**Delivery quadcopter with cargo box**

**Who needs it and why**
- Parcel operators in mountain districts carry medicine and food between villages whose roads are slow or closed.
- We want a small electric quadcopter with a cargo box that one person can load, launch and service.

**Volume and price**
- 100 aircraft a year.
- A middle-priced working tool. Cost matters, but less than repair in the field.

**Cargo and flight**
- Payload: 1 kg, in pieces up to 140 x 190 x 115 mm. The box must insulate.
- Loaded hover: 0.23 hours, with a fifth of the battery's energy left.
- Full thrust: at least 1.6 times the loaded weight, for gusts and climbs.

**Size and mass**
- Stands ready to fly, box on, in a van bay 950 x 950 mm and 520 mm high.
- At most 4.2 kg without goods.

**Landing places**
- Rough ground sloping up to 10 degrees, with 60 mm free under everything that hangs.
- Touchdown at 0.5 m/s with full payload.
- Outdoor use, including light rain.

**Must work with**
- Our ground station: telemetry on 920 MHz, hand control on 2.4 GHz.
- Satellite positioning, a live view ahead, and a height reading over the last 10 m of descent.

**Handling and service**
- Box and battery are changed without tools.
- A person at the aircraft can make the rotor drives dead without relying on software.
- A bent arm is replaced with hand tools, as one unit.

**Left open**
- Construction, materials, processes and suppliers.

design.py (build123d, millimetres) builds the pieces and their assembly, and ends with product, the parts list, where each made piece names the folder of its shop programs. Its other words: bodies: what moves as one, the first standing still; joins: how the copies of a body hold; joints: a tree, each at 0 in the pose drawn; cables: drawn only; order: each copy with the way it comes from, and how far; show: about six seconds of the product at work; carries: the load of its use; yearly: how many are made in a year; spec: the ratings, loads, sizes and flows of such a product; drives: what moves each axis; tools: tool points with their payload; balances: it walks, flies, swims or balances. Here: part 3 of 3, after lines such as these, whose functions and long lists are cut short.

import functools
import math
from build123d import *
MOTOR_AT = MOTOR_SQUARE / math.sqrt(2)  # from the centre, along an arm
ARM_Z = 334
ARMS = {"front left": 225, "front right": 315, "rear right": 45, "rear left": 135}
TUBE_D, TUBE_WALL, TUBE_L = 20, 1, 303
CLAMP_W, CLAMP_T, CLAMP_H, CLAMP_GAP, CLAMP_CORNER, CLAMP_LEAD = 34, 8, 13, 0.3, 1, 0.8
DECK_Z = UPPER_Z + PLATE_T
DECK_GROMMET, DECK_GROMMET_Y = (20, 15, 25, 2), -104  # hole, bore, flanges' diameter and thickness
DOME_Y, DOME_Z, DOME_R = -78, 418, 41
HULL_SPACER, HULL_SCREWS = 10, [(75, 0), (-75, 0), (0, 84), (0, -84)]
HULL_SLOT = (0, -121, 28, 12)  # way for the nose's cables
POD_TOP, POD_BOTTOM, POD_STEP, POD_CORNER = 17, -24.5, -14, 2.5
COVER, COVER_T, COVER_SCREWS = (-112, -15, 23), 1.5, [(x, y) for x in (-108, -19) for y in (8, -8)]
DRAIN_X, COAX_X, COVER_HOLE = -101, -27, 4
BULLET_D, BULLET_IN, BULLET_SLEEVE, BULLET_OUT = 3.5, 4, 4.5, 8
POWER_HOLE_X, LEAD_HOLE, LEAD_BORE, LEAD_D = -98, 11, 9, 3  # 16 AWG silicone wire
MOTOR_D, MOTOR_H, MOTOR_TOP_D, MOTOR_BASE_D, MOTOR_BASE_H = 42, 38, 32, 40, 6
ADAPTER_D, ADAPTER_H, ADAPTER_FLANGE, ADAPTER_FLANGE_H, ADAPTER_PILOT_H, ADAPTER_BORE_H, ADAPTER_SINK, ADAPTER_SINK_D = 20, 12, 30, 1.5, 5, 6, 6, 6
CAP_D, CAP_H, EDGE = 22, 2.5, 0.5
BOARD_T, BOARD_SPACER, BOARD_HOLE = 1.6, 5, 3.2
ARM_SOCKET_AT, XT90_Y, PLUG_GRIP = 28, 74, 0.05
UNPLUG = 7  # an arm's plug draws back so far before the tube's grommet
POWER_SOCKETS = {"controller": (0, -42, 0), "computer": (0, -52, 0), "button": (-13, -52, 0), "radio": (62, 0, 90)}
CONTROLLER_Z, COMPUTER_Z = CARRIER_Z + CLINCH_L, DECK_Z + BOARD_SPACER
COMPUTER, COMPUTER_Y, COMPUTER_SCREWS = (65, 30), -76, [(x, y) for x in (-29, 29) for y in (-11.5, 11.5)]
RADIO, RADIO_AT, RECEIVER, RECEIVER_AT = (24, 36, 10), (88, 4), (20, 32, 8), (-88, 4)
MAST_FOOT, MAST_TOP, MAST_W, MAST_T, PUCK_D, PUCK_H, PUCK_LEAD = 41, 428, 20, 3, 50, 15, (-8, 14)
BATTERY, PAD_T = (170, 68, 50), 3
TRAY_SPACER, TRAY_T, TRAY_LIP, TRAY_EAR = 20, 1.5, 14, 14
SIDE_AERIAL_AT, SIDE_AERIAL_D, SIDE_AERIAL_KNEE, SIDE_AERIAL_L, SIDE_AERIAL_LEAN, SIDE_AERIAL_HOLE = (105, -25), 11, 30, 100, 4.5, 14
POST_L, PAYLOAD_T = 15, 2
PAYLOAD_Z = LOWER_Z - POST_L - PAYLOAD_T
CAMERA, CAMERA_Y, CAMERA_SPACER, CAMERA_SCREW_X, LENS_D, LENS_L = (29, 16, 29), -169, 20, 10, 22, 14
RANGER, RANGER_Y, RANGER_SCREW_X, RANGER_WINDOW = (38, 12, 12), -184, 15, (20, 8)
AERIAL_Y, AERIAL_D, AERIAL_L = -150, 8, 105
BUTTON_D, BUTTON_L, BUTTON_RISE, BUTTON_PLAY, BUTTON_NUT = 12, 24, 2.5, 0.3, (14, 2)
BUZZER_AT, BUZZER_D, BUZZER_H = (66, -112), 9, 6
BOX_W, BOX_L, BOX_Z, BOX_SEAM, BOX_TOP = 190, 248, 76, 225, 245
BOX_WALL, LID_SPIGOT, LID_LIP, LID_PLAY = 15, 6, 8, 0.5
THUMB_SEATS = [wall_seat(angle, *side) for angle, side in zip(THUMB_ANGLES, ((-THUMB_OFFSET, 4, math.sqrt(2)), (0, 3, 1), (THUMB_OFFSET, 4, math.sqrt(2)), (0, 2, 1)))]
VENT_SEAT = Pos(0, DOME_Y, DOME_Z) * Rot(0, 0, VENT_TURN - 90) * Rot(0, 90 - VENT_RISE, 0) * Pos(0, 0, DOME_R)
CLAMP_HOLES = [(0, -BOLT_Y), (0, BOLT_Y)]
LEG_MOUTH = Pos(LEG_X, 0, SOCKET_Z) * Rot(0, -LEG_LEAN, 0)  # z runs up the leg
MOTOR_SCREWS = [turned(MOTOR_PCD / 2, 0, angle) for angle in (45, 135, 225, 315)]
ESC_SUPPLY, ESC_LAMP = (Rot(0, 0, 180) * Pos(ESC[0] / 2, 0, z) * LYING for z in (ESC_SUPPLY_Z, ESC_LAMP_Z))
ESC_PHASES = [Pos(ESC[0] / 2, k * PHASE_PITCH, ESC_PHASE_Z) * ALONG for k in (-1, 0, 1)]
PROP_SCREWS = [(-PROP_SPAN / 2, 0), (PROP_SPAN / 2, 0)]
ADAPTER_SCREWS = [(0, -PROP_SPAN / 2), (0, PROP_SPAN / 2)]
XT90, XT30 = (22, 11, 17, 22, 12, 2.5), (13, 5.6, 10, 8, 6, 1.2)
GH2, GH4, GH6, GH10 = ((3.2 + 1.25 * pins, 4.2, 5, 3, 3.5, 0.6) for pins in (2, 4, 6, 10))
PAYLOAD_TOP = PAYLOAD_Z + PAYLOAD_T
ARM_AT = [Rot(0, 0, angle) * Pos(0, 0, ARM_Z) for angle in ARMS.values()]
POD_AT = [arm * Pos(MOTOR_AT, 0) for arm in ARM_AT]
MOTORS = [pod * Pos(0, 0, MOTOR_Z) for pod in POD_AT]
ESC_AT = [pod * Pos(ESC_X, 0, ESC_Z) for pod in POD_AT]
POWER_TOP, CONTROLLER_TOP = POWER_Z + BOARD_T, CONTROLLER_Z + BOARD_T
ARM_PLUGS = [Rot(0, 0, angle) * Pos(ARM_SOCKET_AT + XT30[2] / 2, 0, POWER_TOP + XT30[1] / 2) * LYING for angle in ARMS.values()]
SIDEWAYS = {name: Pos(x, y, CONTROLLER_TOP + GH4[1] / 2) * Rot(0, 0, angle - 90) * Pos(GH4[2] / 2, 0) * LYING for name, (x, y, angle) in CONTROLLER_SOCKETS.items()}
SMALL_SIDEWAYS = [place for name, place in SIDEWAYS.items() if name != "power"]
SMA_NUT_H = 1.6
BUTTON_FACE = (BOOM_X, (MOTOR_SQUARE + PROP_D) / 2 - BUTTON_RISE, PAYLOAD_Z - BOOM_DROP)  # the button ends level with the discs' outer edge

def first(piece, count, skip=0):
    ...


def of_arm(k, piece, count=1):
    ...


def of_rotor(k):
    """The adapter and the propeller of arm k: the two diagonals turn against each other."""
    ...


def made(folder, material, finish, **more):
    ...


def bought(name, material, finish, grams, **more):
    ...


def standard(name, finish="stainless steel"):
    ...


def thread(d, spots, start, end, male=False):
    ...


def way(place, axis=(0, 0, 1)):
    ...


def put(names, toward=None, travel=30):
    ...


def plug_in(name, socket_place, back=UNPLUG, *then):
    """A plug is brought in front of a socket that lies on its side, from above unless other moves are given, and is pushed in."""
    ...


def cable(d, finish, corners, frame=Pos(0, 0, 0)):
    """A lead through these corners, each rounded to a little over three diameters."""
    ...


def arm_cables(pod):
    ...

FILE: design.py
def body_cables():
    plug_z, port_z, top, bay, duct, arch = CONTROLLER_TOP + GH4[1] / 2, COMPUTER_Z + BOARD_T + GH4[1] / 2, POWER_TOP + GH4[2] + GH4[3], ARM_Z + 8, 317, 366
    back = {name: tuple((place * Pos(0, 0, GH4[3])).position) for name, place in SIDEWAYS.items()}
    spot = {name: place[:2] for name, place in POWER_SOCKETS.items()}
    nose_edge, tail_edge, rise = COMPUTER_Y - COMPUTER[1] / 2, COMPUTER_Y + COMPUTER[1] / 2, DECK_GROMMET_Y + 1
    radio_x, receiver_x, puck = RADIO_AT[0] - RADIO[0] / 2, RECEIVER_AT[0] + RECEIVER[0] / 2, (PUCK_LEAD[0], DOME_Y + PUCK_LEAD[1])
    leads = [cable(5.5, finish, [(x, BATTERY[1] / 2, 400), (x, XT90_Y, 400), (x, XT90_Y, POWER_TOP + XT90[2] + XT90[3])]) for x, finish in ((-5.5, "red silicone"), (5.5, "black silicone"))]
    for name, d, end in (("computer", 2.4, (0, tail_edge, port_z)), ("radio", 2, (radio_x, 0, DECK_Z + 6))):
        leads.append(cable(d, "red silicone", [(*spot[name], top), (*spot[name], end[2]), end]))
    # The flight controller's leads are bowed, so that they don't bridge its dampers
    leads.append(cable(3, "red silicone", [(*spot["controller"], top), (*spot["controller"], top + 4), (0, -47, plug_z), back["power"]]))
    leads.append(cable(2, "white silicone", [back["radio"], (44, 8, plug_z), (55, 15, plug_z - 4), (66, 8, DECK_Z + 6), (radio_x, 8, DECK_Z + 6)]))
    leads.append(cable(2, "white silicone", [back["computer"], (17, -33, plug_z), (24, -44, plug_z - 2), (17, -55, port_z), (17, tail_edge, port_z)]))
    for y, finish in ((6.7, "red silicone"), (8, "white silicone"), (9.3, "black silicone")):
        leads.append(cable(1.1, finish, [(back["receiver"][0], y, plug_z), (-44, y, plug_z), (-56, y + 7, plug_z - 4), (-68, y, DECK_Z + 5), (receiver_x, y, DECK_Z + 5)]))
    leads.append(cable(2, "white silicone", [back["satellite"], (back["satellite"][0], -46, plug_z), (back["satellite"][0], -46, 385), (*puck, 405), (*puck, MAST_TOP)]))
    # The payload plate's five leads go up through the hull's slot and the deck's grommet, and are plugged in from above
    for d, side, start, end in ((2.4, -1, (BUTTON_FACE[0], BUTTON_FACE[1] - BUTTON_L, BUTTON_FACE[2]), [(spot["button"][0], -70, arch), (*spot["button"], arch), (*spot["button"], top)]),
                                (1.6, 1, (BUZZER_AT[0], BUZZER_AT[1] + BUZZER_D / 2, PAYLOAD_Z - 4), [(30, -55, arch), (48, -28, plug_z), (48, back["buzzer"][1], plug_z), back["buzzer"]])):
        slot, grommet = (10 * side, HULL_SLOT[1] + 1), (2.5 * side, DECK_GROMMET_Y - 4)
        leads.append(cable(d, "black silicone", [start, (start[0], -86, start[2]), (44 * side, -86, start[2]), (*slot, start[2]), (*slot, 327), (*grommet, 341), (*grommet, arch), *end]))
    for d, x, port, start in ((3, 4, 9, [(8, CAMERA_Y + CAMERA[1] / 2, 331), (8, -154, 331), (4, -143, duct)]),
                              (2, -4, -9, [(-5, RANGER_Y + RANGER[1] / 2, 312), (-5, -165, 312), (-8, -157, duct), (-4, -130, duct)]),
                              (1.8, 0, 0, [(0, AERIAL_Y + 10, PAYLOAD_TOP + 5.5), (0, -135, PAYLOAD_TOP + 5.5), (0, -127, duct)])):
        leads.append(cable(d, "black silicone", [*start, (x, rise, duct), (x, rise, port_z), (port, nose_edge, port_z)]))
    jack = (SIDE_AERIAL_AT[0] - 10, SIDE_AERIAL_AT[1], DECK_Z + 5.5)
    leads.append(cable(1.8, "black silicone", [jack, (RADIO_AT[0] - 2, *jack[1:]), (RADIO_AT[0] - 2, RADIO_AT[1] - RADIO[1] / 2, jack[2])]))
    drop, flank = POWER_HOLE_X - 3.7, -12
    arm = [(30 - MOTOR_AT, -4, 5), (70 - MOTOR_AT, -4, 5), (100 - MOTOR_AT, -6, 0), (drop - 25, -6, 0), (drop - 10, 0, -3), (drop, 0, -3), (drop, 0, -15), (drop + 7, flank, -15),
           (COAX_X, flank, -15), (COAX_X, 0, -15), (COAX_X + 3, 0, -22), (COAX_X, 0, POD_BOTTOM - COVER_T)]
    return [*leads, cable(1.2, "black silicone", [(receiver_x, -4, DECK_Z + 4), (-66, -4, DECK_Z + 4), (-66, -4, bay), (-24, -4, bay), *[POD_AT[0] * Pos(*p) for p in arm]])]


ABOVE, BELOW = (0, 0, 1), (0, 0, -1)


def arm_order(k):
    one = lambda piece, count=1: of_arm(k, piece, count)
    pod, esc, name = POD_AT[k], ESC_AT[k], list(ARMS)[k]
    inward, outward, left, right, down = way(pod, (-1, 0, 0)), way(pod, (1, 0, 0)), way(pod, (0, 1, 0)), way(pod, (0, -1, 0)), [0, 0, -40]
    motor = [copy for piece in ("Motor base", "Motor stator", "Motor winding", "Motor bell", "Motor magnets", "Motor clip") for copy in one(piece)] + one("Bearing outer ring", 2) + one("Bearing inner ring", 2)
    return [
        {"group": f"{name} pod", "steps": [put(one("Pod")), put(one("Pod insert", 4), ABOVE)]},
        {"group": f"{name} motor", "steps": [put(one("Motor plate")), put(motor, ABOVE), put(one("Motor screw", 4), BELOW)]},
        {"group": f"{name} cover", "steps": [put(one("Pod cover")), put(one("Heat pad"), ABOVE), put(one("Lamp grommet"), BELOW), put(one("Lamp"), BELOW)]},
        {"group": f"{name} leg", "steps": [put(one("Leg")), put(one("Foot"), way(pod * LEG_MOUTH, BELOW))]},
        {"group": f"{name} arm", "steps": [
            put(one("Arm tube")), put([f"@{name} pod"], outward, 160), put(one("Pod pin"), left, 40), put(one("Arm collar"), inward, 80), put(one("Tube grommet"), inward), put(one("Supply grommet"), BELOW),
            put(one("Phase seal"), ABOVE), put([f"@{name} motor"], ABOVE), put(one("Plate screw", 4), ABOVE, 50), put(one("Speed controller"), BELOW),
            plug_in(f"Arm plug-{k + 5}", esc * ESC_SUPPLY, UNPLUG, down), plug_in(f"Two-pin plug-{k + 1}", esc * ESC_LAMP, UNPLUG, down),
            *[plug_in(bullet, esc * place, BULLET_IN + EDGE, down) for bullet, place in zip(one("Phase plug", 3), ESC_PHASES)],
            put([f"@{name} cover"], BELOW), put(one("Cover screw", 4), BELOW),
            put([f"@{name} leg"], way(pod * LEG_MOUTH, BELOW), 60), put(one("Leg nut"), left), put(one("Leg screw"), right)]},
    ]


ORDER = [
    *[step for k in range(4) for step in arm_order(k)],
    *[{"group": f"saddle {n}", "steps": [put([f"Clamp saddle-{n}"]), put([f"Dowel-{n}"], BELOW)]} for n in range(1, 9)],
    {"group": "power board", "steps": [
        put(["Power board-1"]), put(["Wide socket-1", "Small socket-1", "Six-pin socket-1", "Two-pin socket-1"], ABOVE), put(["Battery socket-1", *first("Arm socket", 4)], ABOVE)]},
    {"group": "flight controller", "steps": [put(["Flight controller-1"]), put(["Wide socket-2", *first("Small socket", 5, 1)], ABOVE)]},
    {"group": "carrier", "steps": [put(["Controller carrier-1"]), put(first("Carrier standoff", 4), BELOW), put(["@flight controller"], ABOVE), put(first("Board screw", 4, 5), ABOVE)]},
    *[{"group": f"bracket {n}", "steps": [put([f"Canopy bracket-{n}"]), put([f"Bracket insert-{n}"], way(seat))]} for n, seat in enumerate(THUMB_SEATS, 1)],
    {"group": "deck", "steps": [
        put(["Upper plate-1"]), put(["Deck grommet-1", *first("Damper", 4)], ABOVE), put(first("Tray spacer", 4) + first("Computer standoff", 4), ABOVE), put(first("Tray nut", 4) + first("Computer nut", 4), BELOW),
        put(["Mission computer-1"], ABOVE), put(first("Computer screw", 4), ABOVE),
        put(["Aerial jack-2"], ABOVE), put(["Jack nut-2"], BELOW), put(["Telemetry radio-1", "Control receiver-1"], ABOVE),
        *[put([f"@bracket {n}"], ABOVE) for n in range(1, 5)], put(["Mast-1"], ABOVE), put(first("Deck screw", 10), BELOW), put(["Satellite receiver-1"], ABOVE)]},
    {"group": "cradle", "steps": [put(["Cradle-1"]), put(first("Cradle insert", 4), ABOVE), put(["Cushion-1"], BELOW)]},
    {"group": "boom", "steps": [
        put(["Boom-1"]), put(first("Boom bracket", 2), (0, -1, 0), 130), put(["Button holder-1"], (0, 1, 0)), put(["Arming button-1"], (0, 1, 0)),
        {"put": ["Button nut-1"], "path": [[0, -22, 0], [0, 0, -40]]}]},
    {"group": "payload plate", "steps": [
        put(["Payload plate-1"]), put(["Rangefinder-1"], ABOVE), put(first("Payload screw", 2, 4), BELOW), put(["Aerial jack-1"], ABOVE), put(["Jack nut-1"], BELOW),
        put(first("Camera spacer", 2), ABOVE), put(["Camera-1"], ABOVE), put(first("Camera screw", 2), BELOW), put(["Nose housing-1"], ABOVE, 70), put(first("Nose screw", 2), BELOW),
        put(["@boom"], BELOW), put(first("Boom screw", 4), ABOVE), put(["Buzzer-1"], BELOW), put(["@cradle"], BELOW), put(first("Cradle screw", 4), ABOVE)]},
    {"group": "canopy", "steps": [put(["Canopy-1"]), put(["Vent plug-1"], way(VENT_SEAT)), *[put([f"Canopy shoe-{n}"], way(seat, BELOW)) for n, seat in enumerate(THUMB_SEATS, 1)]]},
    *[{"group": f"thumb screw {n}", "steps": [put([f"Thumb screw-{n}"]), put([f"Thumb washer-{n}"], way(seat, BELOW))]} for n, seat in enumerate(THUMB_SEATS, 1)],
    {"group": "box", "steps": [put(["Box-1"]), put(["Lid-1"], ABOVE)]},
    put(["Lower plate-1"]), put(first("Hull standoff", 4) + first("Payload post", 4), BELOW), put(first("Hull screw", 4) + first("Post nut", 4), ABOVE),
    put(first("Board standoff", 5), ABOVE), put(first("Board nut", 5), BELOW), put(["@power board"], ABOVE), put(first("Board screw", 5), ABOVE),
    # Each saddle is bolted down before the next; upper halves and deck slide over the bolts' ends
    *[step for k in range(8) for step in (put([f"@saddle {k + 1}"], ABOVE), put(of_arm(k, "Clamp bolt", 2), BELOW, 50))],
    put(first("Clamp half", 8), ABOVE), put(["@deck"], ABOVE, 60), put(first("Clamp nut", 16), ABOVE),
    # With its four nuts slack, an arm slides into its closed clamps; the lock screw clocks it, and the nuts are drawn tight. It is changed the same way.
    *[step for k, name in enumerate(ARMS) for step in (put([f"@{name} arm"], way(ARM_AT[k], (1, 0, 0)), 70), put(of_arm(k, "Lock screw"), ABOVE))],
    *[plug_in(f"Arm plug-{n}", place, UNPLUG, [0, 0, 11], way(place, (0, 0, -28)), [0, 0, 120]) for n, place in enumerate(ARM_PLUGS, 1)],
    *[{"put": [name], "path": [[0, 0, 45], [0, 30, 0], [0, 0, 90]]} for name in ("Wide plug-1", "Six-pin plug-1", "Two-pin plug-5")], put(["@carrier"], ABOVE),
    put(["Hull-1"], BELOW, 100), put(first("Hull screw", 4, 4), BELOW), put(["@payload plate"], BELOW, 100), put(first("Payload screw", 4), BELOW),
    put(["Small plug-1"], ABOVE), plug_in("Wide plug-2", SIDEWAYS["power"]), *[plug_in(f"Small plug-{n}", place) for n, place in enumerate(SMALL_SIDEWAYS, 2)],
    put(["Front aerial-1", "Side aerial-1", "Blade aerial-1"], BELOW, 60),
    put(["Battery tray-1"], ABOVE, 100), put(["Battery pad-1", *first("End pad", 2)], ABOVE, 100), put(first("Tray screw", 4), ABOVE), put(["Battery-1"], ABOVE, 100),
    {"put": first("Battery strap", 2), "in_place": "wound"}, put(["Battery plug-1"], ABOVE, 100),
    put(["@canopy"], ABOVE, 140), *[plug_in(f"@thumb screw {n}", seat, 9) for n, seat in enumerate(THUMB_SEATS, 1)],
    put([of_rotor(k)[0] for k in range(4)], ABOVE), put(first("Adapter screw", 8), ABOVE), put([of_rotor(k)[1] for k in range(4)], ABOVE), put(first("Propeller cap", 4), ABOVE), put(first("Propeller screw", 8), ABOVE),
    # The strap comes with its socket sewn on; its free end is threaded through cradle, slider and plug
    put(["@box"], BELOW, 60), put(["Buckle socket-1", "Buckle plug-1"], BELOW), put(["Strap slider-1"], (0, -1, 0), 12), {"put": ["Cargo strap-1"], "in_place": "threaded"},
]

MOTOR = "brushless outrunner motor 3515, 400 KV, 22 A, with two 685ZZ bearings"
BUCKLE = "flat side-release buckle for 30 mm webbing, with a ladder lock in its plug, acetal"
COOL_BOX = "insulated box with lid, 248 x 190 x 169, EPP bead foam of 60 g a litre"
ALUMINIUM, HARD_ALUMINIUM, BLACK, NYLON, CARBON = "aluminium 6061-T6", "aluminium 7075-T6", "black anodised", "#3a3d45 plastic", "#2c2f36 plastic"
SPIN = [1, -1, 1, -1]  # anticlockwise from above is positive
PAYLOAD_KG = 1


def spin(*turns):
    return {f"{name} rotor": 360 * n * hand for name, n, hand in zip(ARMS, turns, SPIN)}


product = {
    "name": "Delivery quadcopter with cargo box",
    "yearly": 100,
    "pieces": {
        "Lower plate": made("lower_plate", ALUMINIUM, BLACK),
        "Upper plate": made("upper_plate", ALUMINIUM, BLACK),
        "Payload plate": made("payload_plate", HARD_ALUMINIUM, BLACK),
        "Motor plate": made("motor_plate", ALUMINIUM, BLACK),
        "Pod cover": made("pod_cover", ALUMINIUM, BLACK),
        "Battery tray": made("battery_tray", "aluminium 5052-H32", BLACK),
        "Controller carrier": made("controller_carrier", "brass C260", "brass"),
        "Clamp saddle": made("clamp_saddle", ALUMINIUM, "blue anodised", threads=thread(3, CLAMP_HOLES, -CLAMP_H, -CLAMP_GAP)),
        "Clamp half": made("clamp_half", ALUMINIUM, "blue anodised", threads=thread(3, [(0, 0)], -CLAMP_H, -TUBE_D / 2)),
        "Arm tube": made("arm_tube", ALUMINIUM, BLACK),
        "Blue adapter": made("adapter", ALUMINIUM, "#7a82c8 anodised", threads=thread(3, PROP_SCREWS, ADAPTER_H, 0)),
        "Silver adapter": made("adapter", ALUMINIUM, "aluminium", threads=thread(3, PROP_SCREWS, ADAPTER_H, 0)),
        "Propeller cap": made("propeller_cap", ALUMINIUM, "aluminium"),
        "Canopy": made("canopy", "ASA", "#f2f6fa plastic"),
        "Hull": made("hull", "ASA", "#2c34a4 plastic"),
        "Pod": made("pod", "PA12", NYLON),
        "Nose housing": made("nose_housing", "PA12", "#4a4e58 plastic"),
        "Canopy bracket": made("canopy_bracket", "PA12", NYLON),
        "Canopy shoe": made("canopy_shoe", "PA12", "white plastic"),
        "Mast": made("mast", "PA12", NYLON),
        "Button holder": made("button_holder", "PA12", NYLON),
        "Boom bracket": made("boom_bracket", "PA12", NYLON),
        "Cradle": made("cradle", "PA12", NYLON),
        "Arm collar": made("arm_collar", "foam", "black foam"),
        "Battery pad": made("battery_pad", "foam", "black foam"),
        "End pad": made("end_pad", "foam", "black foam"),
        "Cushion": made("cushion", "foam", "#50525a foam"),
        "Cargo strap": made("cargo_strap", "fabric", "#4264dc fabric"),
        "Power board": made("power_board", "FR4", "green"),
        "Flight controller": made("flight_controller", "FR4", "green"),
        "Motor base": bought(MOTOR, "aluminium 7075", BLACK, 17, threads=thread(3, MOTOR_SCREWS, 0, MOTOR_BASE_H)),
        "Motor stator": bought(MOTOR, "silicon steel", "steel", 38),
        "Motor winding": bought(MOTOR, "copper", "copper", 24),
        "Motor bell": bought(MOTOR, "aluminium and steel", "#45484f anodised", 32, threads=thread(3, ADAPTER_SCREWS, MOTOR_H, MOTOR_H - 5.5)),
        "Motor magnets": bought(MOTOR, "neodymium", "nickel", 18),
        "Motor clip": bought(MOTOR, "spring steel", "blackened steel", 0.12),
        "Bearing outer ring": bought(MOTOR, "bearing steel", "steel", 1.3),
        "Bearing inner ring": bought(MOTOR, "bearing steel", "steel", 0.6),
        "Anticlockwise propeller": bought("propeller 15 x 5, carbon fibre, anticlockwise", "carbon fibre", "#6c717c plastic", 22),
        "Clockwise propeller": bought("propeller 15 x 5, carbon fibre, clockwise", "carbon fibre", "#6c717c plastic", 22),
        "Leg": bought("pultruded carbon fibre tube 8 x 6.5, cut to 308", "carbon fibre", CARBON, 8.1),
        "Boom": bought("pultruded carbon fibre tube 8 x 6.5, cut to 470", "carbon fibre", CARBON, 12.4),
        "Foot": bought("rubber end cap for 8 mm tube, 10 x 16", "rubber EPDM", "black rubber", 0.7),
        "Box": bought(COOL_BOX, "expanded polypropylene", "#eef4fa foam", 135),
        "Lid": bought(COOL_BOX, "expanded polypropylene", "#eef4fa foam", 46),
        "Speed controller": bought("brushless speed controller 30 A, 6S, potted, with heat spreader, sockets, settable current limit and a short-proof 5 V 0.3 A output", "FR4, resin and aluminium", "#a02020 plastic", 16),
        "Heat pad": bought("thermal gap pad 36 x 16 x 1, 3 W/mK, tacky on one side", "silicone", "#8fa0b4 rubber", 1.4),
        "Phase plug": bought("bullet plug 3.5 mm with sleeve, 40 A", "brass", "gold", 0.6),
        "Lamp": bought("LED position lamp 5 V 0.5 W, potted, self-adhesive", "polycarbonate", "white plastic", 1),
        "Damper": bought("silicone damper ball 9 x 6, for 5 mm holes in 1.5 mm sheet, 0.4 N/mm", "silicone", "#3c78d8 rubber", 0.3),
        "Battery": bought("lithium polymer battery 6S 22.2 V 8 Ah 25C, with protection board and thermistor", "lithium polymer", "#2a6fd0 plastic", 1100),
        "Battery strap": bought("hook-and-loop strap 20 x 300", "fabric", "black fabric", 4),
        "Battery socket": bought("XT90 board socket, 90 A", "nylon and brass", "yellow plastic", 7),
        "Battery plug": bought("XT90-S anti-spark plug, 90 A", "nylon and brass", "yellow plastic", 9),
        "Arm socket": bought("XT30 2+2 board socket, right angle, 30 A peak", "nylon and brass", "yellow plastic", 1.5),
        "Arm plug": bought("XT30 2+2 cable plug, 30 A peak", "nylon and brass", "yellow plastic", 1.5),
        "Wide socket": bought("JST GH board header, 10 pins", "nylon", "ivory plastic", 0.4),
        "Wide plug": bought("JST GH cable housing, 10 pins, latching", "nylon", "white plastic", 0.3),
        "Small socket": bought("JST GH board header, 4 pins", "nylon", "ivory plastic", 0.2),
        "Small plug": bought("JST GH cable housing, 4 pins, latching", "nylon", "white plastic", 0.15),
        "Six-pin socket": bought("JST GH board header, 6 pins", "nylon", "ivory plastic", 0.3),
        "Six-pin plug": bought("JST GH cable housing, 6 pins, latching", "nylon", "white plastic", 0.2),
        "Two-pin socket": bought("JST GH board header, 2 pins", "nylon", "ivory plastic", 0.15),
        "Two-pin plug": bought("JST GH cable housing, 2 pins, latching", "nylon", "white plastic", 0.1),
        "Mission computer": bought("single-board computer 65 x 30 with wireless link, 5 V 4 W", "FR4", "#1f7a3a plastic", 16),
        "Telemetry radio": bought("telemetry radio 920 MHz, 12 V 1 W", "aluminium", "aluminium", 16),
        "Control receiver": bought("radio control receiver 2.4 GHz, 5 V 0.3 W", "ABS", "black plastic", 7),
        "Satellite receiver": bought("satellite receiver with compass, 5 V 0.4 W", "ABS", "#d8dade plastic", 32),
        "Camera": bought("USB camera 29 x 29 with M12 lens, 5 V 1.5 W", "aluminium and glass", "#0c0e12 plastic", 36, threads=thread(3, [(-CAMERA_SCREW_X, 0), (CAMERA_SCREW_X, 0)], 0, 5)),
        "Rangefinder": bought("laser rangefinder 12 m, 5 V 0.4 W, with two M3 brass inserts", "ABS and brass", "black plastic", 6, threads=thread(3, [(-RANGER_SCREW_X, 0), (RANGER_SCREW_X, 0)], 0, 5.5)),
        "Arming button": bought("push button 12 mm, latching, sealed, gold contacts, panel mount, 2 A", "stainless steel", "stainless steel", 7, threads=thread(BUTTON_D, [(0, 0)], 0, -BUTTON_L, True)),
        "Button nut": bought("panel nut M12 x 0.75, 14 across flats", "brass", "nickel", 0.9, threads=thread(BUTTON_D, [(0, 0)], 0, BUTTON_NUT[1])),
        "Buzzer": bought("buzzer 9 mm, 3 V, self-adhesive", "PBT", "black plastic", 1),
        "Aerial jack": bought("SMA bulkhead jack, right angle, crimped", "brass", "gold", 4, threads=thread(6.35, [(0, 0)], 0, -9, True)),
        "Jack nut": bought("SMA panel nut 1/4-36", "brass", "gold", 0.3, threads=thread(6.35, [(0, 0)], 0, SMA_NUT_H)),
        "Front aerial": bought("rod aerial 2.4 GHz, SMA", "TPE", "#454a52 plastic", 8, threads=thread(6.35, [(0, 0)], 0, -9)),
        "Side aerial": bought("rod aerial 920 MHz, SMA", "TPE", CARBON, 14, threads=thread(6.35, [(0, 0)], 0, -9)),
        "Blade aerial": bought("blade aerial 2.4 GHz, self-adhesive", "ABS", NYLON, 3),
        "Vent plug": bought("membrane vent plug, snap-in, for a 6 mm hole", "TPE", "black plastic", 0.2),
        "Tube grommet": bought("push-in rubber grommet for an 18 mm hole, bore 15", "rubber EPDM", "black rubber", 0.5),
        "Supply grommet": bought("push-in rubber grommet for an 11 mm hole, bore 9", "rubber EPDM", "black rubber", 0.25),
        "Phase seal": bought("slit sealing insert for an 11 mm bore, for three 3 mm leads", "rubber EPDM", "black rubber", 0.75),
        "Lamp grommet": bought("rubber grommet for a 6 mm hole, 6 x 4, 1.5 mm panel", "rubber", "black rubber", 0.23, flexible=True),
        "Deck grommet": bought("rubber grommet for a 20 mm hole, 20 x 15, 1.5 mm panel", "rubber", "black rubber", 1.9, flexible=True),
        "Buckle socket": bought(BUCKLE, "pom", "black plastic", 4.2),
        "Buckle plug": bought(BUCKLE, "pom", "black plastic", 3.8),
        "Strap slider": bought("tri-glide slider 30 mm, acetal, black", "pom", "black plastic", 2),
        "Payload post": bought("hexagon standoff M3 x 15 with a 6 mm stud, tapped 6 deep, stainless", "stainless steel 303", "blackened steel", 3.1, threads=thread(3, [(0, 0)], 0, -6, True) + thread(3, [(0, 0)], POST_L, POST_L - 6)),
        "Tray spacer": bought("hexagon standoff M3 x 20 with a 6 mm stud, tapped 6 deep, aluminium", "aluminium 7075", "aluminium", 1.4, threads=thread(3, [(0, 0)], 0, -6, True) + thread(3, [(0, 0)], TRAY_SPACER, TRAY_SPACER - 6)),
        "Camera spacer": bought("aluminium round spacer M3 x 20, plain, outside 6", "aluminium", "aluminium", 1.1),
        "Hull standoff": bought("hexagon standoff M3 x 10, female-female, 5.5 across flats, brass", "brass", "brass", 1.76, threads=thread(3, [(0, 0)], 0, HULL_SPACER)),
        "Board standoff": bought("board standoff M3 x 5 with a 6 mm stud, tapped 4 deep, brass", "brass", "brass", 1.2, threads=thread(3, [(0, 0)], 0, -6, True) + thread(3, [(0, 0)], BOARD_SPACER, 1)),
        "Computer standoff": bought("board standoff M2.5 x 5 with a 6 mm stud, tapped 4 deep, brass", "brass", "brass", 1, threads=thread(2.5, [(0, 0)], 0, -6, True) + thread(2.5, [(0, 0)], BOARD_SPACER, 1)),
        "Thumb screw": bought("knurled thumb screw M3 x 8, with collar, head 12 x 7.5", "stainless steel 303", "stainless steel", 3.6, threads=thread(3, [(0, 0)], 0, -8, True)),
        "Thumb washer": bought("EPDM washer for M3, 7 x 1", "rubber EPDM", "black rubber", 0.04),
        "Pod pin": standard("ISO2338 4x30", "blackened steel"),
        "Dowel": standard("ISO2338 3x6"),
        "Clamp bolt": standard("ISO4017 M3x35"),  # threaded to the head
        "Lock screw": standard("ISO7380 M3x8"),
        "Carrier standoff": standard("STANDOFF M3x4", "zinc steel"),
        "Adapter screw": standard("ISO4762 M3x10"),
        "Plate screw": standard("ISO4762 M3x6"),
        "Leg screw": standard("ISO4762 M3x12", "blackened steel"),
        "Leg nut": standard("ISO10511 M3", "blackened steel"),
        **{name: standard("ISO7380 M3x6") for name in ("Motor screw", "Hull screw", "Tray screw", "Payload screw")},
        "Board screw": standard("ISO7380 M3x5"),
        "Computer screw": standard("ISO7380 M2.5x5"),
        "Propeller screw": standard("ISO7380 M3x16"),
        "Camera screw": standard("ISO7380 M3x25"),
        "Cradle screw": standard("ISO7380 M4x8"),
        **{name: standard("TAPPING 2.2x6.5", "blackened steel") for name in ("Cover screw", "Boom screw")},
        **{name: standard("TAPPING 2.9x9.5") for name in ("Deck screw", "Nose screw")},
        **{name: standard("ISO10511 M3") for name in ("Clamp nut", "Board nut", "Post nut", "Tray nut")},
        "Computer nut": standard("ISO4032 M2.5"),
        **{name: standard("INSERT M3x4", "brass") for name in ("Pod insert", "Bracket insert")},
        "Cradle insert": bought("knurled heat-set insert M4 x 6, for a 5.6 mm hole", "brass", "brass", 0.7, threads=thread(4, [(0, 0)], 0, -6)),
    },
    "bodies": {"frame": ["Lower plate-1"], **{
        f"{name} rotor": [*of_rotor(k), *[copy for piece, count in (("Motor bell", 1), ("Motor magnets", 1), ("Motor clip", 1), ("Bearing inner ring", 2), ("Adapter screw", 2), ("Propeller cap", 1), ("Propeller screw", 2)) for copy in of_arm(k, piece, count)]]
        for k, name in enumerate(ARMS)}},
    "joins": [
        *[[f"{a}-{n}", f"{b}-{n}", how] for n in range(1, 5) for a, b, how in (
            ("Arm collar", "Arm tube", "press"), ("Tube grommet", "Arm tube", "press"), ("Supply grommet", "Arm tube", "press"), ("Phase seal", "Pod", "press"),
            ("Foot", "Leg", "press"), ("Leg", "Pod", "clamp"), ("Heat pad", "Pod cover", "glue"), ("Lamp", "Pod cover", "glue"), ("Lamp grommet", "Pod cover", "snap"))],
        # Epoxy holds the tube and its pin in the pod's head: 2000 mm2, 1 MPa under a skidding foot's 20 N m. Elastic polyurethane seals the neck.
        *[[f"{piece}-{n}", f"Pod-{n}", "glue"] for n in range(1, 5) for piece in ("Arm tube", "Pod pin")],

        *[[shoe, "Canopy-1", "glue"] for shoe in first("Canopy shoe", 4)],
        # All inserts are knurled and melted in; their knurls aren't drawn
        *[[insert, f"Pod-{k + 1}", "press"] for k in range(4) for insert in of_arm(k, "Pod insert", 4)],
        *[[f"Bracket insert-{n}", f"Canopy bracket-{n}", "press"] for n in range(1, 5)],
        *[[insert, "Cradle-1", "press"] for insert in first("Cradle insert", 4)],
        *[[f"Dowel-{n}", f"Clamp saddle-{n}", "press"] for n in range(1, 9)],
        *[[standoff, "Controller carrier-1", "press"] for standoff in first("Carrier standoff", 4)],
        # 53 g on four dampers of 0.4 N/mm ring at 28 Hz, and pass a fifth of the shake at the slowest hover, 70 Hz
        *[[damper, sheet, "snap"] for damper in first("Damper", 4) for sheet in ("Upper plate-1", "Controller carrier-1")], ["Deck grommet-1", "Upper plate-1", "snap"],
        *[[part, "Power board-1", "solder"] for part in ["Battery socket-1", "Wide socket-1", "Small socket-1", "Six-pin socket-1", "Two-pin socket-1", *first("Arm socket", 4)]],
        *[[part, "Flight controller-1", "solder"] for part in ["Wide socket-2", *first("Small socket", 5, 1)]],
        # The XT and bullet plugs hold by their sprung contacts and the GH plugs by a latch
        *[[f"{kind} plug-{n}", f"{kind} socket-{n}", "press"] for kind, count in (("Battery", 1), ("Arm", 4), ("Wide", 2), ("Small", 6), ("Six-pin", 1)) for n in range(1, count + 1)],
        ["Two-pin plug-5", "Two-pin socket-1", "press"],
        *[[part, f"Speed controller-{k + 1}", "press"] for k in range(4) for part in (f"Arm plug-{k + 5}", f"Two-pin plug-{k + 1}", *of_arm(k, "Phase plug", 3))],
        # Every screw in a metal thread, but the thumb screws and the legs', has medium thread locker; only the rotors' and motors' are listed
        *[[screw, holder, "glue"] for k in range(4) for piece, count, holder in (("Propeller screw", 2, of_rotor(k)[0]), ("Adapter screw", 2, f"Motor bell-{k + 1}"), ("Motor screw", 4, f"Motor base-{k + 1}")) for screw in of_arm(k, piece, count)],
        ["Vent plug-1", "Canopy-1", "snap"],
        *[["Boom-1", part, "glue"] for part in (*first("Boom bracket", 2), "Button holder-1")],
        ["Telemetry radio-1", "Upper plate-1", "glue"], ["Control receiver-1", "Upper plate-1", "glue"], ["Satellite receiver-1", "Mast-1", "glue"], ["Blade aerial-1", "Pod cover-1", "glue"],
        ["Buzzer-1", "Payload plate-1", "glue"], *[[pad, "Battery tray-1", "glue"] for pad in ("Battery pad-1", *first("End pad", 2))], ["Cushion-1", "Cradle-1", "glue"],
        # The battery's straps close by hook and loop, and the cargo strap by its buckle
        *[[strap, part, "tie"] for strap in first("Battery strap", 2) for part in ("Battery-1", "Battery tray-1")],
        *[["Cargo strap-1", part, "tie"] for part in ("Cradle-1", "Box-1", "Lid-1", "Strap slider-1")],
        ["Cargo strap-1", "Buckle socket-1", "sew"], ["Cargo strap-1", "Buckle plug-1", "linked"],
    ],
    "joints": [{"name": f"{name} rotor", "type": "hinge", "on": "frame", "moves": f"{name} rotor", "at": list(motor.position), "axis": [0, 0, 1]} for name, motor in zip(ARMS, MOTORS)],
    # Direct drive at 0.024 N m an ampere. Loaded hover asks 0.24 N m at 4700 rpm; rated is 12.5 A, and peak 19 A, which gives 22 N at 6400 rpm.
    # Each speed controller's current limit is set to that peak, so that a full pack drives the motor no harder.
    "drives": [{"joint": f"{name} rotor", "by": [f"Motor base-{n}", f"Motor bell-{n}"], "rated": 0.3, "peak": 0.45, "speed": 6400 * 6, "brake": False} for n, name in enumerate(ARMS, 1)],
    "tools": [{"on": "Box-1", "at": [0, 0, BOX_Z + BOX_WALL], "payload_kg": PAYLOAD_KG}],
    "balances": True,
    "carries": [{"on": ["Box-1"], "newtons": 10 * PAYLOAD_KG}],
    # Rails
    #   22.2 V, 76 A peak: battery, 10 AWG pair, XT90-S plug (the isolator), power board J1, shunts, the drive switch Q1 to Q4, then a 30 A fuse each to J2 to J5.
    #   5 V, 1 A, for flight alone: a fuse and converter U2 ahead of the drive switch; J6 to the flight controller.
    #   5 V, 2 A, for the payload: a fuse and converter U3 of its own; J7 to the mission computer.
    #   12 V, 1 A: a fuse and converter U4; J8 to the telemetry radio. J6 to J9 all differ in their number of pins.
    #   3.3 V, 0.3 A: regulator on the flight controller, for its processor, inertial sensor and barometer; it doesn't leave the board.
    # Loads and inputs
    #   Each motor, limited to 19 A: three 16 AWG phase leads with bullet plugs to its 30 A speed controller, which takes a 16 AWG pair and a signal pair
    #   from J2 to J5, with a keyed plug at each end; the inner one is soldered on once the leads lie in the tube. The pod's cover comes off by itself, and lays the plugs open.
    #   The motors have no brakes or encoders.
    #   Each lamp: a twin lead with a plug, from its speed controller's short-proof 5 V output.
    #   Flight controller: ten cores from J6 (5 V, ground, current, voltage, four throttles); four cores each to the satellite receiver,
    #   telemetry radio and mission computer; three to the control receiver; a twin lead to the buzzer. Each 5 V outlet has a resettable fuse or a resistor.
    #   Mission computer: USB to the camera, four cores to the rangefinder, coax to the front aerial.
    #   Coax from the telemetry radio to the side aerial, and from the control receiver through the front left arm to the blade aerial, with a U.FL plug at each end.
    #   Stop: the latching arming button, on two cores a pole to J9, holds the drive switch on, with no processor between. Released or unplugged, it takes the
    #   supply from all four arms in 0.2 s, so battery, canopy and box are handled with the drives dead. In flight the pilot's radio ends the throttle signals,
    #   as does the processor's watchdog if it hangs, and a speed controller without a signal stops its motor.
    # A signal pair or a sheathed cable of several cores is drawn as one lead
    "cables": [*[lead for pod in POD_AT for lead in arm_cables(pod)], *body_cables()],
    "order": ORDER,
    "show": [
        {"move": spin(1, 1, 1, 1), "seconds": 1.5},
        {"move": spin(5, 5, 5, 5), "seconds": 1.5, "steady": True},
        {"move": spin(8, 8, 10, 10), "seconds": 1.5, "steady": True},
        {"move": spin(13, 11, 15, 13), "seconds": 1.5, "steady": True},
    ],
    # The loads are full thrust on an arm (all four are alike), and the goods in a landing at 0.5 m/s.
    "spec": {"grams": 3810, "volts": 22.2, "watts": 590, "run_hours": 0.23,
             "loads": [{"on": "Motor plate-1", "newtons": 22, "way": [0, 0, 1]}, {"on": "Box-1", "newtons": 65 * PAYLOAD_KG}]},
}
